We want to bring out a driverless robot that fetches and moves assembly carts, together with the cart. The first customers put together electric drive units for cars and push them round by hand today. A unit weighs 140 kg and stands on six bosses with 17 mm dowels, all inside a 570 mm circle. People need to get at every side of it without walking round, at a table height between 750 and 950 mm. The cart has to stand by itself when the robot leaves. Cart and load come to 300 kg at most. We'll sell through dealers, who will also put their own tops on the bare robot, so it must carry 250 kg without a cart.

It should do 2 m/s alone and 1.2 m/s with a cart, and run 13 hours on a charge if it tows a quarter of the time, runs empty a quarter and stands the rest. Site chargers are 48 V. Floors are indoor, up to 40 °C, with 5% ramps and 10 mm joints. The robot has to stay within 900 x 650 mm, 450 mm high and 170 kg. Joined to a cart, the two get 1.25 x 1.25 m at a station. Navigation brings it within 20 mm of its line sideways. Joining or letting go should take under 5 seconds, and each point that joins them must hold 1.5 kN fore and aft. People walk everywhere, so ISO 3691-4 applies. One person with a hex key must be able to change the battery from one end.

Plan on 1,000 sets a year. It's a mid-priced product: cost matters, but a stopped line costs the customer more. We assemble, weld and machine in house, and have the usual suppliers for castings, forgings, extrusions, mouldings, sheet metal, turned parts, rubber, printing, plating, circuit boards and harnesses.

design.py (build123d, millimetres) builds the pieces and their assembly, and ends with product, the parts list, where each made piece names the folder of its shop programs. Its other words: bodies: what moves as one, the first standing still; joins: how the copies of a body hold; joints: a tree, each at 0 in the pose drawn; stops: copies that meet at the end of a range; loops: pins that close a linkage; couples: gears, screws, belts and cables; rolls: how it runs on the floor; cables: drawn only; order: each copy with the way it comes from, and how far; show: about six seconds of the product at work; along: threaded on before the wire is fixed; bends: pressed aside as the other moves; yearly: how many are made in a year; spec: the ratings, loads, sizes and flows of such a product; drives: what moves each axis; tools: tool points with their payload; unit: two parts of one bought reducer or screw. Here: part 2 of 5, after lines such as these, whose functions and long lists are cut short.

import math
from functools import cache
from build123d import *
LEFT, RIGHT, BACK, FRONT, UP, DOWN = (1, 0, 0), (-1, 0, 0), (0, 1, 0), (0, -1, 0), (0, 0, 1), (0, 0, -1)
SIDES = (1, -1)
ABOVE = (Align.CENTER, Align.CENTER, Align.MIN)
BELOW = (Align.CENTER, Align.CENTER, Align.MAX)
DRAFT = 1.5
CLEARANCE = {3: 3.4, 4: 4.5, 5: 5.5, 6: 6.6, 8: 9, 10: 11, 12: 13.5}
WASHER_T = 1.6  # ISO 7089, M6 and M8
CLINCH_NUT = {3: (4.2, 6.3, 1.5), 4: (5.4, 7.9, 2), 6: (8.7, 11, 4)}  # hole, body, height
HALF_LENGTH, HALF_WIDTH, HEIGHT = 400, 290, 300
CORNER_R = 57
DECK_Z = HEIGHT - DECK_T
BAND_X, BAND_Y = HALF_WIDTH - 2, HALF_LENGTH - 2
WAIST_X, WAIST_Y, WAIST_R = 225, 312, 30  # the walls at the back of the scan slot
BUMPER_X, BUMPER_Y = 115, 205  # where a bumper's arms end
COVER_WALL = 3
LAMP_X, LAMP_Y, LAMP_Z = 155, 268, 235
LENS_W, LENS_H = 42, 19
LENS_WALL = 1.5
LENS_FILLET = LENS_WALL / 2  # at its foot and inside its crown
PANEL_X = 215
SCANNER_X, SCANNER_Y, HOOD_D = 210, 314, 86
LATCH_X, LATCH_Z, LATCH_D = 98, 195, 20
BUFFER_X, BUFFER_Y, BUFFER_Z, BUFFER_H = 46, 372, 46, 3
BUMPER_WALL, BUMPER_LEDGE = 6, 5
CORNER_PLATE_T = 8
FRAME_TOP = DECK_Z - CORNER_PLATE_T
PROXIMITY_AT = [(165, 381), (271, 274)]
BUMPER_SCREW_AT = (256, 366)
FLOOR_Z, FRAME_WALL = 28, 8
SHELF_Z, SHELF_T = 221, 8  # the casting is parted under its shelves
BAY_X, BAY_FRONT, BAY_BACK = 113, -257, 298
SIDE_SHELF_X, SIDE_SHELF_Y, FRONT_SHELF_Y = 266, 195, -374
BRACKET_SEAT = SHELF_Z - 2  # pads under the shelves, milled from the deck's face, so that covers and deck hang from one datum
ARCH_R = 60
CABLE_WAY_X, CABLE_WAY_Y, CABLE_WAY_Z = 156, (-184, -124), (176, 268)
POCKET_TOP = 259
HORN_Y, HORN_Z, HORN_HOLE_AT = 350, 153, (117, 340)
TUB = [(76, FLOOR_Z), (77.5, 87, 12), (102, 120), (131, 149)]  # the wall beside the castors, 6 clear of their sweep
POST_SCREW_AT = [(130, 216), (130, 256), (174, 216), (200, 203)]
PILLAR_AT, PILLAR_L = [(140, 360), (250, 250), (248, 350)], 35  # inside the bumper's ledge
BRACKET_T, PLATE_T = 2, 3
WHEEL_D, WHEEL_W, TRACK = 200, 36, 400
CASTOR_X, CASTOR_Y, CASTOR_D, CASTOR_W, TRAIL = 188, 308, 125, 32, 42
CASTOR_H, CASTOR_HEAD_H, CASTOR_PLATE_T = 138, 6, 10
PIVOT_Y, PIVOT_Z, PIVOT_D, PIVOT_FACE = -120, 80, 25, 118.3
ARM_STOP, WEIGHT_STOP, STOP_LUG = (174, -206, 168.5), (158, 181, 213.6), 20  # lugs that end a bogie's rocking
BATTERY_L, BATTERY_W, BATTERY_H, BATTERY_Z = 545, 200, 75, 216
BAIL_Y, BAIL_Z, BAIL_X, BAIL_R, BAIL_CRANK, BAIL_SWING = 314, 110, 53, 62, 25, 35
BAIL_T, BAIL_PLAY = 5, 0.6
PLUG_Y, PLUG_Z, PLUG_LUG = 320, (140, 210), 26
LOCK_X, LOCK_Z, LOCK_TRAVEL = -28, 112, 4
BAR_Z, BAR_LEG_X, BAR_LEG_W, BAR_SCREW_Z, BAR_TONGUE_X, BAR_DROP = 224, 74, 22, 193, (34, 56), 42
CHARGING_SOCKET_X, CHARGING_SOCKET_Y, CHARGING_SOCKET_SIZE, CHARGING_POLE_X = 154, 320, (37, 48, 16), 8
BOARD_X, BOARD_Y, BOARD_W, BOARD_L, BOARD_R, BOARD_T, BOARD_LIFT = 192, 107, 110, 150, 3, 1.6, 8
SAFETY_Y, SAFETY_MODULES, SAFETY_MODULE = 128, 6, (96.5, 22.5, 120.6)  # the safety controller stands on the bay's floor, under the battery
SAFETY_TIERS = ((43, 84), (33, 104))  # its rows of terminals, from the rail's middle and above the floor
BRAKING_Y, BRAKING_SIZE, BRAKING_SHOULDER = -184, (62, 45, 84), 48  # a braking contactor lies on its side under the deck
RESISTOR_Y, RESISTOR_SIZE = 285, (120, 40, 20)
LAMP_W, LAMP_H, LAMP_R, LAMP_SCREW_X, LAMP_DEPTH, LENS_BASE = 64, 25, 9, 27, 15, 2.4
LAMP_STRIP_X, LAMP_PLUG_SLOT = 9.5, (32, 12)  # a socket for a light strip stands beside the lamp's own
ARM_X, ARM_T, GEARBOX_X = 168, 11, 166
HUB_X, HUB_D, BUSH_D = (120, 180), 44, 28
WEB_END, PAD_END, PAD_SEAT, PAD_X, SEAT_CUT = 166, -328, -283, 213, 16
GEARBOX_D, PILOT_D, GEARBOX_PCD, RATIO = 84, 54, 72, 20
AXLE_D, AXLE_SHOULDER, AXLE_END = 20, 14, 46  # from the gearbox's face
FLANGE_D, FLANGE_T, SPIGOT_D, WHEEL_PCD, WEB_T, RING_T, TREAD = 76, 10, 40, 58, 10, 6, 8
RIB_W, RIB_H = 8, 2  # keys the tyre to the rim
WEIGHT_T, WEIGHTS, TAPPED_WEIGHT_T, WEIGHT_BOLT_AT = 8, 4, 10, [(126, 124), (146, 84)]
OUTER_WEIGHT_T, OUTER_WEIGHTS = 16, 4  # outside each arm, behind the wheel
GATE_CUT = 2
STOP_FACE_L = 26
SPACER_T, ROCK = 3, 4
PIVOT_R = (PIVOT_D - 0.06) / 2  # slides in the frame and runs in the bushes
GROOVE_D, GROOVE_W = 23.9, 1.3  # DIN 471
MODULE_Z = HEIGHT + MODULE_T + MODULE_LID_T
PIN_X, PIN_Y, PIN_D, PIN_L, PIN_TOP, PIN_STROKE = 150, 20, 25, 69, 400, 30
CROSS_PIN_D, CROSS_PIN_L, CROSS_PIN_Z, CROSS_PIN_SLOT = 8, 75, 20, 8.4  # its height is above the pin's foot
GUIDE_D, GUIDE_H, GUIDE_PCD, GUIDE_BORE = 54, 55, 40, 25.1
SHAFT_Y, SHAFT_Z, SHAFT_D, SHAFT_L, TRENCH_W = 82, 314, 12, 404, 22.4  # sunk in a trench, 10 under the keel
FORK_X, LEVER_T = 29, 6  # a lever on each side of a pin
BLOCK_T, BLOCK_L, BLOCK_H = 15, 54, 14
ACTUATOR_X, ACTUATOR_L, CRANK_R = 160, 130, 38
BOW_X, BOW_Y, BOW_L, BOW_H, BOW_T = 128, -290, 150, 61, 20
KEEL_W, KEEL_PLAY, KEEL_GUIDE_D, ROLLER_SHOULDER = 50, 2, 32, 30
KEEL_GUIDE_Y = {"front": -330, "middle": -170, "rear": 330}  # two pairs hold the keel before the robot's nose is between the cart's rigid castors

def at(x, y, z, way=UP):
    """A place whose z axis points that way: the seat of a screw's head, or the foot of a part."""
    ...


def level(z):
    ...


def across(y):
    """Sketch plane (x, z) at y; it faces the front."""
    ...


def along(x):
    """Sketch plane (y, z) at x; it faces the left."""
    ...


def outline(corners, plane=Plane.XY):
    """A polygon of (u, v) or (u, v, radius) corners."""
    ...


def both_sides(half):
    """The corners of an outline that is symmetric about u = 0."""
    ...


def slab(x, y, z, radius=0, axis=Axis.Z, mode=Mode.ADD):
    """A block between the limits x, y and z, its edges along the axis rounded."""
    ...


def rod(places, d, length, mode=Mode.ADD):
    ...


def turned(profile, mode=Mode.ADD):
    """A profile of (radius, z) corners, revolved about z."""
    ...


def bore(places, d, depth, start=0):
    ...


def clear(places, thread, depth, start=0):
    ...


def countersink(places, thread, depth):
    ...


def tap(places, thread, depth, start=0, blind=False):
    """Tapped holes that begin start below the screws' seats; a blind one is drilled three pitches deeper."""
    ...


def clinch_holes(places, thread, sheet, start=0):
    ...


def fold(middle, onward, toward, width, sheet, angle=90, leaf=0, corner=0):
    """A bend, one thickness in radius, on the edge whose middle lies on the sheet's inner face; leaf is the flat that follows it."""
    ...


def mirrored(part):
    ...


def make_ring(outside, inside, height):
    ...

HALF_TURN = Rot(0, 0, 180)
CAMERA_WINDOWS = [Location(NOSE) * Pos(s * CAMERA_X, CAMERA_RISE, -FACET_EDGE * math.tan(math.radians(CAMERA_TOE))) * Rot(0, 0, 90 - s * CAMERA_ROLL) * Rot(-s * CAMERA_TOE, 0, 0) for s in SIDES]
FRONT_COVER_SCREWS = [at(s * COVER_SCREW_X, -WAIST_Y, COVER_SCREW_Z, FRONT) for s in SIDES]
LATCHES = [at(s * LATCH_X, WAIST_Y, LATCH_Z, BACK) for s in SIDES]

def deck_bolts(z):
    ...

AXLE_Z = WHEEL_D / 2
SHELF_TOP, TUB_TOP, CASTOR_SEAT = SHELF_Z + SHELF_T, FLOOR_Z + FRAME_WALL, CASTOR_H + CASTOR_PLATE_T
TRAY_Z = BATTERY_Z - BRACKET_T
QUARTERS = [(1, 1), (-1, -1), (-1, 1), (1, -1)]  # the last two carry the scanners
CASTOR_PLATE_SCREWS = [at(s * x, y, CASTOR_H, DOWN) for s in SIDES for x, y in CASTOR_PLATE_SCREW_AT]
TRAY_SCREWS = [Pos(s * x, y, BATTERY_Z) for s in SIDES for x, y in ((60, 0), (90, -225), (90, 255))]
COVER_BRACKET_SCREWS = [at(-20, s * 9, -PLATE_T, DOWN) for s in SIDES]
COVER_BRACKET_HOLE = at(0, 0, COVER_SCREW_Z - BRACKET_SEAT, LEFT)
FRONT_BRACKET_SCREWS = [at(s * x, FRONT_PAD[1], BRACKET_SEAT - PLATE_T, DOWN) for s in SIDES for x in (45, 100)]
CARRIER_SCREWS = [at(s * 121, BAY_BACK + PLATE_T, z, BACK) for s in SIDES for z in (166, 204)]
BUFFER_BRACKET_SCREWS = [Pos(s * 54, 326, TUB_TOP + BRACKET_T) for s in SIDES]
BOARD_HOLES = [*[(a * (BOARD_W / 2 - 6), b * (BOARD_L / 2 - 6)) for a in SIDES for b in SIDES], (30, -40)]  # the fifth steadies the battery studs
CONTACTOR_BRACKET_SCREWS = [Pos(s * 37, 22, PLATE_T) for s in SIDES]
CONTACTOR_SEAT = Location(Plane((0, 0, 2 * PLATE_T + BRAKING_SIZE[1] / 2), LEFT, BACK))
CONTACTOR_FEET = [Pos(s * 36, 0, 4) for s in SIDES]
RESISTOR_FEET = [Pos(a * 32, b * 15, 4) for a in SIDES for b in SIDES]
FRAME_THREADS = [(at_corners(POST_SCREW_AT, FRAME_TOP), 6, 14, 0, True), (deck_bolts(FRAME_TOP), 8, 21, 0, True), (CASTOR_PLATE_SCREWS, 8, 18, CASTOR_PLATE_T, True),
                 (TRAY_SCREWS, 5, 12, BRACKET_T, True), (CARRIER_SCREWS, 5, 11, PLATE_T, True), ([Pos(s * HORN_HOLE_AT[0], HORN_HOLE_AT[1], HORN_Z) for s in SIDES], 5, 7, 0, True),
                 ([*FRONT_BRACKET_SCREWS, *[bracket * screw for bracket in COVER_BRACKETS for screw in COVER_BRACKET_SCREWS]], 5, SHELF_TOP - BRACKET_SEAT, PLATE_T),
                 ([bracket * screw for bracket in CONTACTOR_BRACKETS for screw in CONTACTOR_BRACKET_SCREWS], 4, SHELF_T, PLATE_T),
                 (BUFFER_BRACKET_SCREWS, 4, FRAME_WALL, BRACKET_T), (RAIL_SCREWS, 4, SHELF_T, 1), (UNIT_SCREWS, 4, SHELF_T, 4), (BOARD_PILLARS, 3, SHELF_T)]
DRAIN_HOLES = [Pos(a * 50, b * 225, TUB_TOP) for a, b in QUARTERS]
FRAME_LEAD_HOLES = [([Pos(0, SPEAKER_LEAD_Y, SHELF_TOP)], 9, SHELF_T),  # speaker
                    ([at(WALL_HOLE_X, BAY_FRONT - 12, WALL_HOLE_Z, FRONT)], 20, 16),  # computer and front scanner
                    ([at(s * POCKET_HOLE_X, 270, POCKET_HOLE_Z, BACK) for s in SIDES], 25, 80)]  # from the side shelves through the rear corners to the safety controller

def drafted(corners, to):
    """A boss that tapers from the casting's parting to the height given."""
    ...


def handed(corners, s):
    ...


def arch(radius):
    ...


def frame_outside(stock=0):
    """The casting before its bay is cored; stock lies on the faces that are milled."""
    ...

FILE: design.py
def cable_way(s):
    """The cored opening from the bay through a long wall and its shelf."""
    plan = handed([(BAY_X - 12, CABLE_WAY_Y[0]), (CABLE_WAY_X, CABLE_WAY_Y[0], 10), (CABLE_WAY_X, CABLE_WAY_Y[1], 10), (BAY_X - 12, CABLE_WAY_Y[1])], s)
    return drafted(plan, CABLE_WAY_Z[0]).fuse(drafted(plan, CABLE_WAY_Z[1]))


def frame_bay():
    """The cored room: the bay, open at the top and the rear, less what stands in it."""
    top, inside = FRAME_TOP + 12, [(68, TUB_TOP, 4), (69.5, 90, 18)]
    with BuildPart() as bay:
        extrude(outline(both_sides([*inside, (BAY_X, 146, 12), (BAY_X, top)]), across(BAY_BACK)), BAY_BACK - BAY_FRONT)
        extrude(outline(both_sides([(BAY_X - 3, TUB_TOP, 4), (BAY_X, 160), (BAY_X, top)]), across(0)), SIDE_SHELF_Y - 7, both=True)
        slab((-150, 150), (BAY_BACK, HORN_Y + 50), (0, top))
        extrude(arch(ARCH_R + FRAME_WALL), 140, both=True, mode=Mode.SUBTRACT)
        horn = [*TUB, (131, HORN_Z), (108, HORN_Z), (104, 149), (99, 129), *inside[::-1]]
        extrude(outline(both_sides(horn), across(HORN_Y)), HORN_Y - BAY_BACK, mode=Mode.SUBTRACT)
        for s in SIDES:
            add(cable_way(s))
            for b, start, reach, floor in ((1, 202, 206, SHELF_TOP + 1), (-1, 202, 206, SHELF_TOP + 1), (1, 218, 159, 176)):  # the thickened corners are hollow
                plan = [(BAY_X - 12, b * start), (reach, b * start, 6), (153, b * 255, 6), (BAY_X - 12, b * 255)]
                extrude(outline(handed(plan, s), level(floor)), POCKET_TOP - floor)
            rod([at(s * 100, PIVOT_Y, PIVOT_Z, (s, 0, 0))], 48, 20, Mode.SUBTRACT)
        for x, y, _ in (screw.position for screw in TRAY_SCREWS):  # supports of the battery shelf
            if y:
                slab((x - math.copysign(9, x), math.copysign(130, x)), (y - 9, y + 9), (TRAY_Z - 20, TRAY_Z), 8, mode=Mode.SUBTRACT)
            else:
                bore([Pos(x, y, TRAY_Z)], 16, 52)
    return bay.part


def make_frame():
    with BuildPart() as frame:
        add(frame_outside())
        extrude(outline(both_sides([*TUB, (131, HORN_Z)]), across(HORN_Y)), HORN_Y - BAY_BACK)
        add(frame_bay(), mode=Mode.SUBTRACT)
        for s in SIDES:
            face = at(s * PIVOT_FACE, PIVOT_Y, PIVOT_Z, (s, 0, 0))
            rod([face], 48, 6, Mode.SUBTRACT)
            bore([face], PIVOT_D, 22)
        for threaded in FRAME_THREADS:
            tap(*threaded)
        for passage in FRAME_LEAD_HOLES:
            bore(*passage)
        clear(DRAIN_HOLES, 6, FRAME_WALL)
        slab((SIDE_SHELF_X - GATE_CUT, SIDE_SHELF_X + 1), (-SIDE_SHELF_Y, SIDE_SHELF_Y), (SHELF_Z, SHELF_TOP), mode=Mode.SUBTRACT)
    return frame.part


SWITCH_PANEL_Y, BRAKE_SWITCH_Z = 284, 183
SWITCH_BRACKET_SCREWS = [Pos(CASTOR_X + s * 8, 266, CASTOR_SEAT + BRACKET_T) for s in SIDES]
CHARGING_SOCKET = Pos(-CHARGING_SOCKET_X, CHARGING_SOCKET_Y, CASTOR_SEAT)
CHARGING_SOCKET_SCREWS = [Pos(s * 9.5, 2, CHARGING_SOCKET_SIZE[2]) for s in SIDES]
CHARGING_SOCKET_THREADS = [Pos(CHARGING_SOCKET_X, CHARGING_SOCKET_Y, CASTOR_SEAT - CHARGING_SOCKET_SIZE[2]) * screw for screw in CHARGING_SOCKET_SCREWS]


def make_castor_plate():
    """The left one; the right is the same plate turned over."""
    with BuildPart() as plate:
        extrude(outline([(124, 212, 3), (168, 212, 8), (218, 250, 12), (218, 345, 24), (133, 345, 3), (133, 290, 3), (124, 284)], level(CASTOR_H)), CASTOR_PLATE_T)
        clear(CASTOR_PLATE_SCREWS[:3], 8, CASTOR_PLATE_T)
        clear([Pos(CASTOR_X, CASTOR_Y, CASTOR_SEAT)], 12, CASTOR_PLATE_T)
        tap(SWITCH_BRACKET_SCREWS, 4, CASTOR_PLATE_T, BRACKET_T)
        tap(CHARGING_SOCKET_THREADS, 3, CASTOR_PLATE_T)
    return plate.part


def make_charging_socket():
    """For a charger's cable; its two shrouded poles open toward +y."""
    width, length, height = CHARGING_SOCKET_SIZE
    with BuildPart() as socket:
        slab((-width / 2, width / 2), (-length / 2, length / 2), (0, height), 2, Axis.Y)
        for s in SIDES:
            slab((s * CHARGING_POLE_X - 6, s * CHARGING_POLE_X + 6), (length / 2 - 16, length / 2), (4, height - 4), 1, Axis.Y, Mode.SUBTRACT)
        clear(CHARGING_SOCKET_SCREWS, 3, height)
    return socket.part


def make_switch_bracket():
    t = BRACKET_T
    with BuildPart() as bracket:
        slab((CASTOR_X - 16, CASTOR_X + 16), (258, SWITCH_PANEL_Y - 2 * t), (CASTOR_SEAT, CASTOR_SEAT + t))
        fold((CASTOR_X, SWITCH_PANEL_Y - 2 * t, CASTOR_SEAT + t), BACK, UP, 32, t, leaf=10)
        slab((CASTOR_X - 38, CASTOR_X + 16), (SWITCH_PANEL_Y - t, SWITCH_PANEL_Y), (CASTOR_SEAT + 10, CASTOR_SEAT + 54), 4, Axis.Y)
        bore([at(CASTOR_X, SWITCH_PANEL_Y, BRAKE_SWITCH_Z, BACK)], 22.3, t)  # IEC 60947-5-1 panel hole
        clear(SWITCH_BRACKET_SCREWS, 4, t)
    return bracket.part


def make_cover_bracket():
    t = PLATE_T
    with BuildPart() as bracket:
        extrude(outline([(-2 * t, -17), (-2 * t, 17), (-29, 17, 4), (-29, -17, 4)]), -t)
        fold((-2 * t, 0, -t), LEFT, DOWN, 34, t, leaf=23, corner=4)
        clear(COVER_BRACKET_SCREWS, 5, t)
        clinch_holes([COVER_BRACKET_HOLE], 6, t)
    return bracket.part


BUFFERS = [at(s * BUFFER_X, BUFFER_Y, BUFFER_Z, FRONT) for s in SIDES]


def make_buffer_bracket():
    t, width, web, top = BRACKET_T, 124, 338, BUFFER_Z + 10
    with BuildPart() as bracket:
        slab((-width / 2, width / 2), (318, web - t), (TUB_TOP, TUB_TOP + t))
        fold((0, web - t, TUB_TOP + t), BACK, UP, width, t, leaf=top - TUB_TOP - 4 * t)
        fold((0, web + t, top - 2 * t), UP, BACK, width, t, leaf=BUFFER_Y - web - 4 * t)
        fold((0, BUFFER_Y - 2 * t, top - t), BACK, DOWN, width, t, leaf=14, corner=3)
        clear(BUFFER_BRACKET_SCREWS, 4, t)
    return bracket.part


def make_buffer():
    with BuildPart() as buffer:
        Cone(4.2, 5, 3, align=BELOW)
    return buffer.part


# Nose

FRONT_PLATE_Y, FOOT_Z, FOOT_Y = COVER_WALL - WAIST_Y, 42, -346
CAMERA_DEPTH = COVER_WALL + 1 + 25
CAMERAS = [HALF_TURN * place * Pos(0, 0, -CAMERA_DEPTH) for place in CAMERA_WINDOWS]
CAMERA_SCREWS = [at(s * 22.5, 0, -BRACKET_T, DOWN) for s in SIDES]
CAMERA_LEAD_HOLE = at(0, FRONT_PLATE_Y, 154, FRONT)
FOOT_SCREWS = [Pos(s * 22, -334, FOOT_Z + PLATE_T + BRACKET_T) for s in SIDES]
SPEAKER = at(0, FRONT_PLATE_Y + PLATE_T, 110, BACK)
SPEAKER_SCREWS = [at(s * 32, FRONT_PLATE_Y + PLATE_T + 3, 110, BACK) for s in SIDES]


def make_front_bracket():
    t, y = PLATE_T, FRONT_PLATE_Y
    with BuildPart() as bracket:
        extrude(outline(both_sides([(50, FOOT_Z + 2 * t), (50, 70), (118, 178, 6), (118, BRACKET_SEAT - 2 * t)]), across(y + t)), t)
        for s in SIDES:
            fold((s * 70, y + t, BRACKET_SEAT - 2 * t), UP, BACK, 96, t, leaf=20, corner=4)
        fold((0, y, FOOT_Z + 2 * t), DOWN, FRONT, 100, t, leaf=y - t - FOOT_Y, corner=4)
        bore([CAMERA_LEAD_HOLE], 20, t)  # for a 20 grommet
        bore([SPEAKER], 40, t)
        clinch_holes(SPEAKER_SCREWS, 4, t, 3)
        clinch_holes(FRONT_COVER_SCREWS, 6, t, COVER_WALL)
        clear(FRONT_BRACKET_SCREWS, 5, t)
        clear(FOOT_SCREWS, 5, t, BRACKET_T)
    return bracket.part


def make_camera_bracket():
    """Drawn toward +y, as the front cover is: a foot, and a wing on a slanted bend for each camera."""
    t, top, root_x, width = BRACKET_T, FOOT_Z + PLATE_T + BRACKET_T, 56, 24
    back = Plane(CAMERA_WINDOWS[1]).offset(-CAMERA_DEPTH - t)
    onward = Vector(back.z_dir.X, back.z_dir.Y).normalized()
    hinge = Axis((root_x, 0, top + t), BACK).intersect(back.offset(-t))
    outer, inner = (hinge + onward.cross(Vector(UP)) * s * width / 2 for s in SIDES)
    heel, toe = outer - onward * 8, inner - onward * 3
    root = [tuple(back.to_local_coords(end))[:2] for end in (inner, outer)]
    with BuildPart() as bracket:
        extrude(outline([(0, 324), (50, 324, 4), *[(p.X, p.Y) for p in (heel, outer, inner, toe)], (0, toe.Y)], level(top)), -t)
        fold(hinge - (0, 0, t), onward, UP, width, t, 90 + onward.get_angle(back.z_dir))
        extrude(outline([*root, (-30, 7, 20), (30, 7, 4), (30, -12, 4)], back), t)
        mirror(about=Plane.YZ)
        clear([HALF_TURN * camera * screw for camera in CAMERAS for screw in CAMERA_SCREWS], 3, t)
        clear([HALF_TURN * screw for screw in FOOT_SCREWS], 5, t)
    return bracket.part


def make_camera():
    with BuildPart() as camera:
        slab((-45, 45), (-12.5, 12.5), (0, 25), 12)
        bore([Pos(x, 0, 25) for x in (-31, -14, 10, 31)], 10, 1.5)
        tap(CAMERA_SCREWS, 3, 5, BRACKET_T)
    return camera.part


def make_charging_contacts():
    with BuildPart() as contacts:
        slab((-48, 48), (FOOT_Y, -296), (FLOOR_Z + 2, FOOT_Z), 4)
        for s in SIDES:
            slab((s * 8, s * 44), (FOOT_Y + 4, -300), (FLOOR_Z, FLOOR_Z + 2), 3)
        tap(FOOT_SCREWS, 5, 8.5, PLATE_T + BRACKET_T)
    return contacts.part


def make_speaker():
    with BuildPart() as speaker:
        slab((-38, 38), (-8, 8), (0, 3), 6)
        turned([(0, 4), (21, 0), (25, 0), (25, 4), (14, 11), (14, 17), (0, 17)])
        clear([Pos(s * 32, 0, 3) for s in SIDES], 4, 3)
    return speaker.part


# Corners

BRACKET_Z = FRAME_TOP - PILLAR_L - BRACKET_T
LAMP_SCREWS = [Pos(s * LAMP_SCREW_X, 0, BOARD_T + LENS_BASE) for s in SIDES]
SCANNER = Pos(-SCANNER_X, SCANNER_Y, BRACKET_Z) * Rot(0, 0, 45)
SCANNER_SCREWS = [Pos(a * 22, y, BRACKET_T) for a in SIDES for y in (-34, 20)]
PANEL = Pos(PANEL_X, 356, BRACKET_Z)
PANEL_SCREWS = [Pos(s * 12, -8, BRACKET_T) for s in SIDES]


def lamps(a, b):
    return [Location(Plane((a * LAMP_X, b * (BAND_Y - LAMP_DEPTH), LAMP_Z), LEFT, (0, b, 0))), Location(Plane((a * (BAND_X - LAMP_DEPTH), b * LAMP_Y, LAMP_Z), BACK, (a, 0, 0)))]


LAMPS = [lamp for quarter in QUARTERS for lamp in lamps(*quarter)]


def make_corner_plate():
    x, y = HALF_WIDTH - BUMPER_WALL - 0.3, HALF_LENGTH - BUMPER_WALL - 0.3
    with BuildPart() as plate:
        extrude(outline([(BUMPER_X, 192, 3), (214, 192, 3), (224, BUMPER_Y + 14, 3), (x, BUMPER_Y + 14, 3), (x, y, CORNER_R - BUMPER_WALL), (BUMPER_X, y, 3)], level(FRAME_TOP)), CORNER_PLATE_T)
        countersink([Pos(x, y, DECK_Z) for x, y in POST_SCREW_AT], 6, CORNER_PLATE_T)
        clear(deck_bolts(DECK_Z)[:1], 8, CORNER_PLATE_T)
        tap([Pos(x, y, DECK_Z) for x, y in PILLAR_AT], 5, CORNER_PLATE_T)
        tap([Pos(x, y, DECK_Z) for x, y in (*PROXIMITY_AT, BUMPER_SCREW_AT)], 4, CORNER_PLATE_T)
    return plate.part


def make_scanner_corner_plate():
    return mirrored(make_corner_plate())


def corner_bracket(s, screws, thread):
    t = BRACKET_T
    x, y = BAND_X - LAMP_DEPTH - 2 * t, BAND_Y - LAMP_DEPTH - 2 * t
    with BuildPart() as bracket:
        extrude(outline(handed([(LAMP_X - 33, y), (LAMP_X - 33, 325, 8), (212, LAMP_Y - 33, 8), (x, LAMP_Y - 33), (x, 356, 8), (246, y, 8)], s), level(BRACKET_Z)), t)
        fold((s * LAMP_X, y, BRACKET_Z), BACK, DOWN, 66, t, leaf=27, corner=4)
        fold((s * x, LAMP_Y, BRACKET_Z), (s, 0, 0), DOWN, 66, t, leaf=27, corner=4)
        with BuildSketch(*[Plane(lamp) for lamp in lamps(s, 1)]):  # the lamps' plugs
            SlotOverall(*LAMP_PLUG_SLOT)
        extrude(amount=-t, mode=Mode.SUBTRACT)
        clinch_holes([lamp * screw for lamp in lamps(s, 1) for screw in LAMP_SCREWS], 3, t, BOARD_T + LENS_BASE)
        clear([Pos(s * x, y, BRACKET_Z + t) for x, y in PILLAR_AT], 5, t)
        clear(screws, thread, t)
        if s < 0:
            bore([SCANNER * Pos(0, -20, t)], 18, t)  # the scanner's plug
    return bracket.part


def make_lamp_bracket():
    return corner_bracket(1, [PANEL * screw for screw in PANEL_SCREWS], 4)


def make_scanner_bracket():
    return corner_bracket(-1, [SCANNER * screw for screw in SCANNER_SCREWS], 5)


def make_lens():
    with BuildPart() as lens:
        with BuildSketch():
            RectangleRounded(LAMP_W, LAMP_H, LAMP_R)
        extrude(amount=LENS_BASE, taper=2)
        with BuildSketch(level(LENS_BASE)):
            RectangleRounded(LENS_W, LENS_H, 6)
        extrude(amount=LAMP_DEPTH - LENS_BASE - 0.6, taper=2)
        fillet(lens.edges().group_by(Axis.Z)[-1], 1.5)
        fillet(lens.faces().filter_by(Plane.XY).sort_by(Axis.Z)[1].inner_wires()[0].edges(), LENS_FILLET)
        with BuildSketch():
            RectangleRounded(LENS_W - 2 * LENS_WALL, LENS_H - 2 * LENS_WALL, 6 - LENS_WALL)
        extrude(amount=LAMP_DEPTH - 0.6 - LENS_WALL, taper=2, mode=Mode.SUBTRACT)
        fillet(lens.faces().filter_by(Plane.XY).sort_by(Axis.Z)[-2].edges(), LENS_FILLET)
        clear(LAMP_SCREWS, 3, LENS_BASE, BOARD_T)
    return lens.part


def make_lamp_board():
    with BuildPart() as board:
        slab((-LAMP_W / 2, LAMP_W / 2), (-LAMP_H / 2, LAMP_H / 2), (0, BOARD_T), LAMP_R)
        bore(LAMP_SCREWS, 3.2, BOARD_T, LENS_BASE)
    return board.part


def make_scanner_base():
    """The scanner hangs from z = 0 and looks along +y."""
    with BuildPart() as base:
        slab((-52, 52), (-57, 44), (-8, 0), 14)
        tap(SCANNER_SCREWS, 5, 8, BRACKET_T)
        bore([at(s * 52, y, -4, (s, 0, 0)) for s in SIDES for y in (-20, 24)], 4.2, 6)  # its side mounting holes
    return base.part


def make_scanner():
    with BuildPart() as scanner:
        slab((-51, 51), (-56, 43), (-40, -8), 14)
        turned([(0, -40), (35, -40), (HOOD_D / 2 - 2, -70), (HOOD_D / 2, -70), (HOOD_D / 2, -73), (HOOD_D / 2 - 4, -80), (0, -80)])
        slab((-16, 14), (42, 43), (-31, -16), 2, Axis.Y, Mode.SUBTRACT)  # display
        bore([at(-28, 43, -21, BACK)], 11, 1)
        bore([at(22, 43, z, BACK) for z in (-19, -28)], 3, 0.5)  # status lamps
    return scanner.part


EYE_TILT = 40  # outward from plumb: between the cover's scoop and the bumper, at the floor 220 from the robot
EYES = [Pos(s * 10, 6.5, -5) * Rot(180 + EYE_TILT, 0, 0) for s in SIDES]


def make_proximity_sensor():
    with BuildPart() as sensor:
        slab((-16, 16), (-7, 10), (-8, 0), 2)
        split(bisect_by=Plane(EYES[0]), keep=Keep.BOTTOM)
        Hole(CLEARANCE[4] / 2)
        bore([at(0, 0, -8, DOWN)], 8.4, 2)
        bore(EYES, 3, 0.5)
    return sensor.part


def make_control_panel():
    with BuildPart() as panel:
        slab((-21, 21), (-16, 36), (-28, 0), 3)
        slab((-19, 19), (36, 41), (-24, -8), 5, Axis.Y)
        rod([at(x, 41, -16, BACK) for x in (-12, 0, 12)], 9, 2)
        tap(PANEL_SCREWS, 4, 10, BRACKET_T)
    return panel.part


def make_light_strip(length):
    with BuildPart() as strip:
        Box(length, 8, 2.5, align=ABOVE)
    return strip.part


def make_push_latch():
    """A hollow button on four sprung legs, whose barbs catch behind the carrier and are ramped both ways."""
    r, reach, wall = LATCH_D / 2, WAIST_Y - BAY_BACK, 1.2
    with BuildPart() as latch:
        turned([(0, 4), (7, 4), (7, 1.5), (12.5, 1.5), (12.5, 0), (r, 0), (r, -reach), (r + 0.5, -reach - 0.5), (r - 0.8, -reach - 4), (r - wall, -reach - 4),
                (r - wall, 1.5 - wall), (7 - wall, 1.5 - wall), (7 - wall, 4 - wall), (0, 4 - wall)])
        with Locations(Pos(0, 0, -1), Pos(0, 0, -1) * Rot(0, 0, 90)):
            Box(30, 5, 30, align=BELOW, mode=Mode.SUBTRACT)
    return latch.part


def make_brake_switch():
    with BuildPart() as switch:
        turned([(0, 9), (13, 9), (15, 7), (15, 0), (11, 0), (11, -16), (10, -16), (10, -40), (0, -40)])
        slab((-3, 3), (-12, 12), (9, 20), 2)
    return switch.part


# Battery and its connector

CARRIER_Y = BAY_BACK + PLATE_T
SLIDE_Y = CARRIER_Y + 0.2 + PLATE_T
PLUG_TRAVEL = 2 * BAIL_CRANK * math.sin(math.radians(BAIL_SWING))
SLIDE_STUDS = [at(s * 38, CARRIER_Y, 150, BACK) for s in SIDES] + [at(0, CARRIER_Y, 100, BACK)]
PLUG_STUDS = [at(s * 26, SLIDE_Y - PLATE_T, 180, BACK) for s in SIDES]
PLUG_NUTS = [stud * Pos(0, 0, PLATE_T + PLUG_LUG) for stud in PLUG_STUDS]
BAIL = Pos(0, BAIL_Y, BAIL_Z) * Rot(BAIL_SWING, 0, 0)
BAIL_THREADS = [at(s * (BAIL_X + BAIL_T), y, 0, (s, 0, 0)) for s in SIDES for y in (0, BAIL_CRANK)]
SERVICE_PORT = at(LATCH_X, CARRIER_Y, 170, BACK)
BAR_WASHERS = [Location(Plane((s * BAR_LEG_X, CARRIER_Y + PLATE_T, BAR_SCREW_Z), UP, BACK)) for s in SIDES]
BAR_NUTS = [washer * Pos(0, 0, -2 * PLATE_T) * Rot(0, 180, 0) for washer in BAR_WASHERS]
LOCK = at(LOCK_X, SLIDE_Y, LOCK_Z, BACK)
LOCK_SEAT = LOCK * Pos(0, 0, CLINCH_NUT[6][2])


def make_service_port():
    with BuildPart() as port:
        turned([(0, 3), (11, 3), (12, 2), (12, 0), (10, 0), (10, -16), (9, -16), (9, -32), (0, -32)])
        slab((-6, 6), (-4, 4), (-11, 3), mode=Mode.SUBTRACT)  # RJ45 jack
    return port.part


def make_battery_shelf():
    t, half, front = BRACKET_T, BATTERY_W / 2 + 0.5, BAY_BACK - BATTERY_L - 1
    with BuildPart() as shelf:
        slab((t - half, half - t), (front + t, BAY_BACK - 1), (TRAY_Z, BATTERY_Z))
        for s in SIDES:
            fold((s * (half - t), 90, BATTERY_Z), (s, 0, 0), UP, 400, t, leaf=14, corner=5)
        fold((0, front + t, BATTERY_Z), FRONT, UP, 160, t, leaf=14, corner=5)
        slab((-75, 75), (SAFETY_Y - 55, SAFETY_Y + 55), (TRAY_Z, BATTERY_Z), 10, mode=Mode.SUBTRACT)  # over the safety controller's terminals
        clear(TRAY_SCREWS, 5, t)
    return shelf.part


def make_battery():
    """About the lower edge of its rear face."""
    with BuildPart() as battery:
        slab((-BATTERY_W / 2, BATTERY_W / 2), (-BATTERY_L, 0), (0, BATTERY_H))
        fillet(battery.edges(), 3)
        for s in SIDES:
            slab((s * 53, s * 96), (-BATTERY_L, 0), (0, 4), mode=Mode.SUBTRACT)
        heads = [at(s * 86, 0, z, BACK) for s in SIDES for z in (18, 62)]  # the screws of its end plate
        rod(heads, 9, 2)
        bore(heads, 4, 2, -2)
        slab((-57, 57), (-12, 52), (38, 65), 10)  # handle
        slab((-51, 51), (0, 46), (38, 65), 5, mode=Mode.SUBTRACT)
        slab((-26, 26), (0, 34), (12, 36))
        slab((-22, 22), (PLUG_Y - BAY_BACK - 8.5, PLUG_Y - BAY_BACK + 8.5), (-28, 12), 7)  # its half of the connector
    return battery.part


def make_connector_carrier():
    """Its top edge lies under the battery, and its notch takes the tongues of the lowered bar."""
    t, ear, top, notch = PLATE_T, BAIL_X + BAIL_T + BAIL_PLAY - PLATE_T, BATTERY_Z - 2, BAR_TONGUE_X[1] + 3
    with BuildPart() as carrier:
        extrude(outline(both_sides([(ear, 72, 5), (ear, 130, 3), (92, 130, 4), (99, HORN_Z + 2, 3), (130, HORN_Z + 2, 4), (130, top, 4), (notch, top, 3), (notch, BAR_Z - BAR_DROP, 2)]), across(CARRIER_Y)), t)
        for s in SIDES:
            fold((s * ear, CARRIER_Y, BAIL_Z), (s, 0, 0), BACK, 24, t, leaf=20, corner=8)
            slab((s * BAR_LEG_X - 3.15, s * BAR_LEG_X + 3.15), (BAY_BACK, CARRIER_Y), (BAR_SCREW_Z - BAR_DROP - 12, BAR_SCREW_Z + 6.2), 0.5, Axis.Y, Mode.SUBTRACT)
        bore(LATCHES, LATCH_D + 0.3, t, WAIST_Y - CARRIER_Y)
        bore([at(70, BAIL_Y, BAIL_Z, LEFT)], 6.3, 140)
        bore([LOCK, Pos(0, 0, -PLUG_TRAVEL) * LOCK], 4.5, 2 * t + 1)
        bore([SERVICE_PORT], 20.3, t)
        clear(CARRIER_SCREWS, 5, t)
        tap(SLIDE_STUDS, 5, t)
    return carrier.part


def make_battery_bar():
    """Its tongues hold the battery in. With its two screws slackened it slides down under the battery's connector, and the battery is pulled out."""
    t, (near, far), root, tip = PLATE_T, BAR_TONGUE_X, CARRIER_Y + 2 * PLATE_T, BAY_BACK + 0.3
    inner, outer = BAR_LEG_X - BAR_LEG_W / 2, BAR_LEG_X + BAR_LEG_W / 2
    plan = [(114, 366, 6), (114, root + 6, 4), (outer, root + 6, 2), (outer, root), (inner, root), (inner, root + 6, 2), (far, root + 6, 2), (far, tip, 2), (near, tip, 2), (near, 338, 4)]
    with BuildPart() as bar:
        extrude(outline(both_sides(plan), level(BAR_Z)), t)
        for s in SIDES:
            fold((s * BAR_LEG_X, root, BAR_Z), FRONT, DOWN, BAR_LEG_W, t, leaf=62, corner=6)
        clear(BAR_WASHERS, 5, t)
    return bar.part


def make_connector_slide():
    t, edge, drive = PLATE_T, BAIL_X - BAIL_PLAY - 2 * PLATE_T, BAIL_Z + PLUG_TRAVEL / 2
    with BuildPart() as slide:
        slab((-edge, edge), (SLIDE_Y - t, SLIDE_Y), (90, 190), 5, Axis.Y)
        for s in SIDES:
            fold((s * edge, SLIDE_Y, drive), (s, 0, 0), BACK, 20, t, leaf=41, corner=5)
        with BuildSketch(along(0)):
            with Locations((BAIL_Y + BAIL_CRANK - 2.5, drive)):
                SlotCenterToCenter(7, 6.3)
        extrude(amount=60, both=True, mode=Mode.SUBTRACT)
        with BuildSketch(across(SLIDE_Y)):
            with Locations(*[(stud.position.X, stud.position.Z + PLUG_TRAVEL / 2) for stud in SLIDE_STUDS]):
                SlotCenterToCenter(PLUG_TRAVEL, 6.3, rotation=90)
        extrude(amount=t, mode=Mode.SUBTRACT)
        rod(PLUG_STUDS, 4, t, Mode.SUBTRACT)
        clinch_holes([LOCK], 6, t)
    return slide.part


def make_battery_lever():
    """About its pivot, the arms along +y."""
    t = BAIL_T
    with BuildPart() as lever:
        slab((t - BAIL_X, BAIL_X - t), (BAIL_R, BAIL_R + t), (-8, 8))
        for s in SIDES:
            fold((s * (BAIL_X - t), BAIL_R, 0), (s, 0, 0), FRONT, 16, t, leaf=BAIL_R - t + 8, corner=7)
        tap(BAIL_THREADS, 5, t)
    return lever.part


def make_lever_grip():
    with BuildPart() as grip:
        slab((-46, 46), (BAIL_R - 1.5, BAIL_R + BAIL_T + 1.5), (-9.5, 9.5), 1.4, Axis.X)
        slab((-46, 46), (BAIL_R, BAIL_R + BAIL_T), (-8, 8), mode=Mode.SUBTRACT)
    return grip.part


def make_battery_plug():
    with BuildPart() as plug:
        slab((-25, 25), (PLUG_Y - 12, PLUG_Y + 12), PLUG_Z, 9)
        slab((-31, 31), (SLIDE_Y, SLIDE_Y + PLUG_LUG), (173, 187), 5, Axis.Y)
        slab((-28, 28), (SLIDE_Y, PLUG_Y + 14), (PLUG_Z[0], PLUG_Z[0] + 12), 4, Axis.Y)  # cable clamp
        slab((-22.3, 22.3), (PLUG_Y - 9, PLUG_Y + 9), (186, PLUG_Z[1]), 7, mode=Mode.SUBTRACT)
        rod([Pos(s * 8, PLUG_Y + 13, PLUG_Z[1] - 20) for s in SIDES], 6, 20, Mode.SUBTRACT)  # flutes between the poles
        for z in (158, 176):  # windows of the contact lock
            slab((-4, 4), (PLUG_Y + 10, PLUG_Y + 12), (z, z + 7), 1, Axis.Y, Mode.SUBTRACT)
        rod([at(s * 21, PLUG_Y + 14, PLUG_Z[0] + 6, BACK) for s in SIDES], 5.5, 1.5)  # heads of the clamp's screws
        rod(PLUG_NUTS, 12, 5, Mode.SUBTRACT)
        clear(PLUG_NUTS, 4, PLUG_LUG)
    return plug.part


# Electronics


def make_board():
    with BuildPart() as board:
        slab((-BOARD_W / 2, BOARD_W / 2), (-BOARD_L / 2, BOARD_L / 2), (0, BOARD_T), BOARD_R)
        bore([Pos(x, y, BOARD_T) for x, y in BOARD_HOLES], 3.2, BOARD_T)
    return board.part


def make_rail(length):
    """EN 60715 top-hat rail, 35 x 7.5."""
    with BuildPart() as rail:
        extrude(outline(both_sides([(13.5, 0), (13.5, 6.5), (17.5, 6.5), (17.5, 7.5), (12.5, 7.5), (12.5, 1)]), across(0)), length / 2, both=True)
        clear([Pos(0, s * (length / 2 - 10), 1) for s in SIDES], 4, 1)
    return rail.part


RAIL_CLIP = [(17.5, 7.5), (17.5, 6.5), (17, 6.5), (18.5, 4)]  # half of a clip foot for EN 60715 rail


def make_contactor():
    """Its main and coil terminals lie side by side at each end."""
    with BuildPart() as contactor:
        extrude(outline(both_sides([*RAIL_CLIP, (29, 4), (29, 42), (16, 42), (16, 56, 2)]), across(0)), 22.5, both=True)
        bore([Pos(a * 23, b * 11, 42) for a in SIDES for b in SIDES], 10, 5)
    return contactor.part


def make_safety_controller():
    """Like modules side by side: the processor with its Ethernet jack, two for the encoders, three for inputs and outputs."""
    depth, width, height = SAFETY_MODULE
    top, half = 4 + height, SAFETY_MODULES * width / 2
    (outer, low), (inner, high) = SAFETY_TIERS
    with BuildPart() as controller:
        extrude(outline(both_sides([*RAIL_CLIP, (depth / 2, 4), (depth / 2, low), (outer - 5, low), (outer - 5, high), (inner - 5, high), (inner - 5, top, 2)]), across(0)), half, both=True)
        with Locations((0, 0, top)):
            with GridLocations(0, width, 1, SAFETY_MODULES - 1):
                Box(depth, 0.6, 2, mode=Mode.SUBTRACT)
        bore([Pos(s * x, (k + 0.5) * width / 4 - half, z) for s in SIDES for x, z in SAFETY_TIERS for k in range(4, 4 * SAFETY_MODULES)], 4, 5)
        slab((-6, 6), (width / 2 - half - 4, width / 2 - half + 4), (top - 14, top), mode=Mode.SUBTRACT)  # RJ45 jack
    return controller.part


def make_braking_contactor():
    """On its foot: a row of terminals at each end, and the mirror contact's block on top."""
    length, width, height = BRAKING_SIZE
    with BuildPart() as contactor:
        extrude(outline(both_sides([(length / 2, 0), (length / 2, BRAKING_SHOULDER), (18, BRAKING_SHOULDER), (18, 60), (15, 60), (15, height, 2)]), across(0)), width / 2, both=True)
        slab((-41, 41), (-7, 7), (0, 4), 4)
        bore([Pos(s * (length / 2 - 6), (k - 1.5) * width / 4, BRAKING_SHOULDER) for s in SIDES for k in range(4)], 8, 5)
        clear(CONTACTOR_FEET, 4, 4)
    return contactor.part

def make_contactor_bracket():
    """About the foot of its upright's inner face."""
    t, half = PLATE_T, 43
    with BuildPart() as bracket:
        extrude(outline(both_sides([(half, t), (half, 32, 4)])), t)
        fold((0, t, t), FRONT, UP, 2 * half, t, leaf=34, corner=4)
        clear(CONTACTOR_BRACKET_SCREWS, 4, t)
        tap([CONTACTOR_SEAT * foot for foot in CONTACTOR_FEET], 4, t, 4)
    return bracket.part


def make_braking_resistor():
    with BuildPart() as resistor:
        Box(*RESISTOR_SIZE, align=ABOVE)
        fillet(resistor.edges().filter_by(Axis.Z), 3)
        for x, y, z in (foot.position for foot in RESISTOR_FEET):  # its screws stand in notches
            slab((x - 5, x + 5), (y - math.copysign(5, y), 2 * y), (z, RESISTOR_SIZE[2]), 4, mode=Mode.SUBTRACT)
        clear(RESISTOR_FEET, 4, 4)
    return resistor.part


def make_case(size, base, feet, sockets):
    """A cased unit on a flanged base, with cooling grooves and keyed sockets given as (x, y, z)."""
    with BuildPart() as case:
        slab((-base[0] / 2, base[0] / 2), (-base[1] / 2, base[1] / 2), (0, 4), 4)
        slab((-size[0] / 2, size[0] / 2), (-size[1] / 2, size[1] / 2), (4, size[2]), 4)
        with Locations((0, 0, size[2])):
            with GridLocations(10, 0, size[0] // 10 - 1, 1):
                Box(4, size[1], 6, mode=Mode.SUBTRACT)
        with Locations(*sockets):
            Box(12, 12, 12)
        clear(feet, 4, 4)
    return case.part


# ---------------------------------------------------------------- bogies and drives

DRIVES = [Pos(s * GEARBOX_X, 0, AXLE_Z) * Rot(0, s * 90, 0) for s in SIDES]
GEARBOX_SCREWS = [Rot(0, 0, a) * Pos(GEARBOX_PCD / 2, 0, ARM_X + ARM_T - GEARBOX_X) for a in range(45, 360, 90)]
WEB_Z, WHEEL_Z = AXLE_SHOULDER + FLANGE_T, TRACK / 2 - GEARBOX_X
WHEEL_SCREWS = [Rot(0, 0, a) * Pos(WHEEL_PCD / 2, 0, WEB_Z + WEB_T + RING_T) for a in range(30, 360, 60)]
OUTER_STACK = OUTER_WEIGHTS * OUTER_WEIGHT_T
WEIGHT_BOLTS = [at(s * (ARM_X + ARM_T + OUTER_STACK), y, z, (s, 0, 0)) for s in SIDES for y, z in WEIGHT_BOLT_AT]
CIRCLIP_X = HUB_X[1] + 1.7 + SPACER_T
PIVOT_END = CIRCLIP_X + 5.3
STOP_FACE = Pos(0, PIVOT_Y, PIVOT_Z) * Rot(ROCK, 0, 0) * Pos(0, ARM_STOP[1] - PIVOT_Y, ARM_STOP[2] - PIVOT_Z)  # milled from the pivot's bore; it lands flat on the frame's lug


def bogie_casting(stock=0):
    """The left arm, parted on its inner face."""
    web = [(WEB_END, 62, 14), (WEB_END, 142, 14), (40, 152, 60), (-215, 166, 30), (-272, 153), (-272, 137), (-240, 136, 20), (-200, 102), (-150, 50, 30), (50, 46, 60)]
    pad = [(PAD_END, CASTOR_H - 3), (-250, CASTOR_H - 3), (-250, CASTOR_SEAT + 3), (PAD_END, CASTOR_SEAT + 3)]
    with BuildPart() as arm:
        extrude(outline(web, along(ARM_X)), ARM_T, taper=2)
        extrude(outline(pad, along(ARM_X)), PAD_X - ARM_X, taper=DRAFT)
        for y, z, d, to in ((PIVOT_Y, PIVOT_Z, HUB_D + 2, HUB_X[0] - stock), (PIVOT_Y, PIVOT_Z, HUB_D, HUB_X[1] + stock), (0, AXLE_Z, GEARBOX_D + 4, GEARBOX_X - stock)):
            with BuildSketch(along(ARM_X)):
                with Locations((y, z)):
                    Circle(d / 2)
            extrude(amount=to - ARM_X, taper=DRAFT)
    return arm.part


def make_left_bogie_arm():
    with BuildPart() as arm:
        add(bogie_casting())
        with BuildSketch(along(ARM_X)):  # both faces of the castor's seat are milled
            with Locations(*[(PAD_SEAT - 35, z) for z in (CASTOR_H - SEAT_CUT / 2, CASTOR_SEAT + SEAT_CUT / 2)]):
                SlotCenterToCenter(70, SEAT_CUT)
        extrude(amount=PAD_X - ARM_X, mode=Mode.SUBTRACT)
        slab((ARM_X, ARM_X + ARM_T), (WEB_END - GATE_CUT, WEB_END), (0, WHEEL_D), mode=Mode.SUBTRACT)
        with BuildSketch(Plane(STOP_FACE * Pos(0, 0, SEAT_CUT / 2) * Location(along(ARM_X)))):
            SlotCenterToCenter(STOP_FACE_L, SEAT_CUT)
        extrude(amount=ARM_T, mode=Mode.SUBTRACT)
        bore([at(HUB_X[1], PIVOT_Y, PIVOT_Z, LEFT)], BUSH_D, HUB_X[1] - HUB_X[0])
        rod(DRIVES[:1], PILOT_D, 20, Mode.SUBTRACT)
        mouths = arm.edges().filter_by(GeomType.CIRCLE).filter_by(lambda e: (round(2 * e.radius), round(e.arc_center.X)) in ((BUSH_D, HUB_X[0]), (BUSH_D, HUB_X[1]), (PILOT_D, GEARBOX_X)))
        chamfer(mouths, 0.5)
        countersink([DRIVES[0] * screw for screw in GEARBOX_SCREWS], 6, 14)
        clear(WEIGHT_BOLTS[:2], 10, ARM_T, OUTER_STACK)
        countersink([Pos(CASTOR_X, -CASTOR_Y, CASTOR_SEAT)], 12, CASTOR_PLATE_T)  # no head stands under the scanner
    return arm.part


def make_right_bogie_arm():
    return mirrored(make_left_bogie_arm())


def make_pivot_shaft():
    r, root, flank = PIVOT_R, GROOVE_D / 2, CIRCLIP_X + GROOVE_W
    half = [(r, CIRCLIP_X), (root, CIRCLIP_X), (root, flank), (r, flank), (r, PIVOT_END - 1), (r - 1, PIVOT_END), (0, PIVOT_END)]
    with BuildPart() as shaft:
        turned([*half, *[(x, -z) for x, z in half[::-1]]])
    return shaft.part


def make_pivot_bush():
    r = (BUSH_D + 0.08) / 2  # tight in its H7 bore; frame and spacer disc shut the flanges in
    with BuildPart() as bush:
        turned([(PIVOT_D / 2, -20), (r - 0.7, -20), (r, -18.8), (r, 0), (17.5, 0), (17.5, 1.5), (PIVOT_D / 2, 1.5)])
    return bush.part


def make_spacer_disc():
    return make_ring(36, PIVOT_D + 0.4, SPACER_T)


def make_circlip():
    with BuildPart() as clip:
        with BuildSketch():
            with Locations((0, 0.6)):
                Circle(14.35)
            with Locations((0, -13)):
                RectangleRounded(12.2, 6, 1)
            Circle(GROOVE_D / 2, mode=Mode.SUBTRACT)
            Rectangle(4.2, 20, align=(Align.CENTER, Align.MAX), mode=Mode.SUBTRACT)
            with Locations((-4.1, -13.7), (4.1, -13.7)):
                Circle(1, mode=Mode.SUBTRACT)
        extrude(amount=1.2)
    return clip.part


def make_weight(tapped=False):
    """It arches over the gearbox, and its notch passes the cover bracket when the bogie is drawn off. The innermost plate of a stack is tapped."""
    t = TAPPED_WEIGHT_T if tapped else WEIGHT_T
    with BuildPart() as weight:
        with BuildSketch(along(0)):
            add(outline([(46, 46, 6), (196, 52, 8), (196, 192, 8), (150, 194, 4), (140, 186, 4), (96, 186, 4), (84, 197, 4), (-40, 200, 8), (-40, 147, 6), (46, 147, 44)]))
        extrude(amount=t / 2, both=True)
        bore([at(t / 2, y, z, LEFT) for y, z in WEIGHT_BOLT_AT], 10 if tapped else CLEARANCE[10], t)
    return weight.part


def make_outer_weight():
    """It stays 5 clear of the tyre, and clear of the rear castor and the side cover when the bogie rocks."""
    t = OUTER_WEIGHT_T
    with BuildPart() as weight:
        extrude(outline([(94, 48, 4), (174, 48, 8), (194, 78, 8), (194, 146, 8), (95, 146, 4), (106, 116), (106, 84)], along(-t / 2)), t)
        clear([at(t / 2, y, z, LEFT) for y, z in WEIGHT_BOLT_AT], 10, t)
    return weight.part


# The gearmotor stands on its mounting face, the output toward +z.


def make_gearbox():
    r = GEARBOX_D / 2
    with BuildPart() as gearbox:
        turned([(20, 12), (PILOT_D / 2 - 1, 12), (PILOT_D / 2 - 0.02, 11), (PILOT_D / 2 - 0.02, 0), (r, 0), (r, -58), (34, -58), (34, -23), (23.5, -23), (23.5, 4), (20, 4)])
        tap(GEARBOX_SCREWS, 6, 14, ARM_X + ARM_T - GEARBOX_X)
    return gearbox.part


def make_output_shaft():
    """With the last stage's carrier and planets."""
    with BuildPart() as shaft:
        turned([(0, AXLE_END - 1), (AXLE_D / 2 - 1, AXLE_END - 1), (AXLE_D / 2 - 0.01, AXLE_END - 2), (AXLE_D / 2 - 0.01, AXLE_SHOULDER), (12.5, AXLE_SHOULDER), (12.5, -24), (31, -24), (31, -30), (0, -30)])
        rod([Rot(0, 0, a) * Pos(22, 0, -43) for a in (0, 120, 240)], 22, 13)
        add(KEY * make_key(), mode=Mode.SUBTRACT)
        tap([Pos(0, 0, AXLE_END - 1)], 6, 16)
    return shaft.part


KEY = Location(Plane((AXLE_D / 2 - 3.5, 0, 30), UP, LEFT))


def make_key():
    with BuildPart() as key:
        with BuildSketch():
            SlotOverall(25, 6)
        extrude(amount=6)
    return key.part


def make_motor_housing():
    with BuildPart() as housing:
        turned([(14, -58), (40, -58), (40, -122), (14, -122), (14, -114), (36, -114), (36, -66), (14, -66)])
        for s in SIDES:  # angled sockets for the phases and for the encoder, Hall sensors and brake
            slab((s * 3, s * 17), (-53, -36), (-84, -62), 3)
    return housing.part


def make_motor_stator():
    with BuildPart() as stator:
        turned([(21, -76), (23, -76), (23, -69, 2), (34, -69, 2), (34, -76), (36, -76), (36, -104), (34, -104), (34, -111, 2), (23, -111, 2), (23, -104), (21, -104)])
    return stator.part


def make_motor_rotor():
    """With the sun pinion on its nose."""
    with BuildPart() as rotor:
        turned([(0, -31), (10, -31), (10, -56), (6, -56), (6, -75), (20.4, -75), (20.4, -105), (6, -105), (6, -154), (0, -154)])
    return rotor.part


def make_brake():
    with BuildPart() as brake:
        turned([(31, -122), (38, -122), (38, -145), (8, -145), (8, -128.2), (31, -128.2)])
    return brake.part


def make_encoder():
    with BuildPart() as encoder:
        turned([(20, -145), (24, -145), (24, -158, 2), (0, -158), (0, -156), (20, -156)])
    return encoder.part


HUB_PROFILE = [(0, AXLE_SHOULDER), (FLANGE_D / 2, AXLE_SHOULDER), (FLANGE_D / 2, WEB_Z), (SPIGOT_D / 2 - 0.03, WEB_Z), (SPIGOT_D / 2 - 0.03, AXLE_END - 1), (SPIGOT_D / 2 - 1.03, AXLE_END), (0, AXLE_END)]
RIM_R, RIM_T, KEYWAY_TO = WHEEL_D / 2 - TREAD, 10, AXLE_D / 2 + 2.8
RIB = [(RIM_R, -RIB_W / 2), (RIM_R + RIB_H, RIB_H - RIB_W / 2), (RIM_R + RIB_H, RIB_W / 2 - RIB_H), (RIM_R, RIB_W / 2)]


def make_wheel_hub():
    with BuildPart() as hub:
        turned(HUB_PROFILE)
        Hole(AXLE_D / 2)
        chamfer(hub.edges().filter_by(GeomType.CIRCLE).group_by(SortBy.RADIUS)[0], 0.5)
        slab((0, KEYWAY_TO), (-3, 3), (AXLE_SHOULDER, AXLE_END), mode=Mode.SUBTRACT)  # DIN 6885 keyway
        tap(WHEEL_SCREWS, 6, FLANGE_T, WEB_T + RING_T)
    return hub.part


def make_wheel_centre():
    low, high, inner, seat = WHEEL_Z - WHEEL_W / 2, WHEEL_Z + WHEEL_W / 2, RIM_R - RIM_T, SPIGOT_D / 2
    with BuildPart() as centre:
        turned([(seat, WEB_Z + 1), (seat + 1, WEB_Z), (inner - 3, WEB_Z), (inner, WEB_Z - 3), (inner, low), (RIM_R, low), *[(r, WHEEL_Z + z) for r, z in RIB],
                (RIM_R, high), (inner, high), (inner, WEB_Z + WEB_T + 3), (inner - 3, WEB_Z + WEB_T), (seat, WEB_Z + WEB_T)])
        clear(WHEEL_SCREWS, 6, WEB_T, RING_T)
    return centre.part


def make_tyre():
    half = [(RIM_R, WHEEL_W / 2), (WHEEL_D / 2 - 0.5, WHEEL_W / 2, 4)]
    with BuildPart() as tyre:
        turned([*half, (WHEEL_D / 2, 0), *[(c[0], -c[1], *c[2:]) for c in half[::-1]], *RIB])
    return tyre.part


def make_wheel_ring():
    with BuildPart() as ring:
        add(Pos(0, 0, WEB_Z + WEB_T) * make_ring(FLANGE_D, SPIGOT_D + 0.5, RING_T))
        clear(WHEEL_SCREWS, 6, RING_T)
    return ring.part


def make_axle_washer():
    return make_ring(32, CLEARANCE[6], SPACER_T)


# A castor stands on the floor about its swivel axis; the wheel trails toward +y.


def make_castor_head():
    """Under its seat at z = 0."""
    with BuildPart() as head:
        turned([(6, 0), (20, 0), (26, -3.2), (26, -CASTOR_HEAD_H), (9, -CASTOR_HEAD_H), (9, -CASTOR_HEAD_H - 4.4), (12, -CASTOR_HEAD_H - 4.4), (12, -16), (6, -16)])
    return head.part


def swivel_seat(crown):
    bore([Pos(0, 0, crown)], 18.2, 4)
    bore([Pos(0, 0, crown)], 28, 12, 4)


def castor_axle(trail, half):
    rod([at(-half, trail, CASTOR_D / 2, LEFT)], 12, 2 * half)
    for s in SIDES:
        with BuildSketch(along(s * half)) as head:
            with Locations((trail, CASTOR_D / 2)):
                RegularPolygon(6.5, 6, major_radius=False)
        extrude(head.sketch, s * 5)


def make_castor_fork():
    crown, axle = CASTOR_H - CASTOR_HEAD_H - 0.2, CASTOR_D / 2
    with BuildPart() as fork:
        rod([Pos(0, 0, crown - 4)], 60, 4)
        for s in SIDES:
            extrude(outline([(-19, crown), (-16, 105, 20), (TRAIL - 12, axle - 12, 8), (TRAIL + 14, axle - 12, 10), (30, crown)], along(s * 21.5)), 1.5, both=True)
            extrude(outline([(-30, 36), (TRAIL + 14, 46, 12), (TRAIL + 14, 80), (TRAIL - 14, 80), (TRAIL - 14, 72), (-30, 80)], along(s * 24)), 1, both=True)  # foot guard
        slab((-25, 25), (-32, -30), (36, 80))
        castor_axle(TRAIL, 25)
        swivel_seat(crown)
    return fork.part


def make_castor_wheel():
    half = [(6.05, 19.8), (14, 19.8), (16, 12), (46, 12), (49, CASTOR_W / 2 - 1)]
    with BuildPart() as wheel:
        turned([*half, *[(r, -z) for r, z in half[::-1]]])
    return wheel.part


def make_castor_tyre():
    side = CASTOR_W / 2
    half = [(49, side), (52.5, side), (53, side - 1), (CASTOR_D / 2, side - 1, 8)]  # a raised ring runs round each flank
    with BuildPart() as tyre:
        turned([*half, *[(c[0], -c[1], *c[2:]) for c in half[::-1]]])
    return tyre.part


# ---------------------------------------------------------------- coupling module

CROSS_PIN_HEIGHT = PIN_TOP - PIN_L + CROSS_PIN_Z
LEVER_REACH = SHAFT_Y - PIN_Y
LEVER_RISE, LEVER_LOW = (math.degrees(math.atan2(CROSS_PIN_HEIGHT - down - SHAFT_Z, LEVER_REACH)) for down in (0, PIN_STROKE))
LEVERS_X = [s * (PIN_X + side * (FORK_X + LEVER_T / 2)) for s in SIDES for side in (-1, 1)]
CRANK_LEAN = (LEVER_RISE - LEVER_LOW) / 2
CRANK_Y, CRANK_Z = SHAFT_Y + CRANK_R * math.sin(math.radians(CRANK_LEAN)), SHAFT_Z + CRANK_R * math.cos(math.radians(CRANK_LEAN))
ACTUATOR_STROKE = 2 * (CRANK_Y - SHAFT_Y)
ANCHOR_Y, ANCHOR_T = CRANK_Y + ACTUATOR_L, 4
PIN_GUIDES = [Pos(s * PIN_X, PIN_Y, MODULE_Z) for s in SIDES]
GUIDE_SCREWS = [Rot(0, 0, a) * at(GUIDE_PCD / 2, 0, HEIGHT - MODULE_Z, DOWN) for a in range(45, 360, 90)]
SHAFT_BLOCKS = [Pos(s * (PIN_X + FORK_X + LEVER_T + 0.4 + BLOCK_T / 2), SHAFT_Y, MODULE_Z) for s in SIDES]
BLOCK_SCREWS = [Pos(0, s * (BLOCK_L / 2 - 7), BLOCK_H) for s in SIDES]
BOWS, REAR_RESTS = ([Pos(s * BOW_X, y, MODULE_Z) for s in SIDES] for y in (BOW_Y, -BOW_Y))
BOW_SCREWS = [at(0, s * (BOW_L / 2 - 8), HEIGHT - MODULE_Z, DOWN) for s in SIDES]
BOW_EYE = at(0, -BOW_L / 2, 30, FRONT)
ROLLER_SCREWS = [Pos(a * ((KEEL_W + KEEL_GUIDE_D) / 2 + KEEL_PLAY), y, MODULE_Z + WASHER_T) for y in KEEL_GUIDE_Y.values() for a in SIDES]
KEEL_GUIDE_H = ROLLER_SHOULDER - 2.3  # between the flanges of its bushes, with 0.3 of end play
KEEL_GUIDES = [screw * Pos(0, 0, (ROLLER_SHOULDER - KEEL_GUIDE_H) / 2) for screw in ROLLER_SCREWS]
ANCHOR = Pos(ACTUATOR_X, ANCHOR_Y, MODULE_Z)
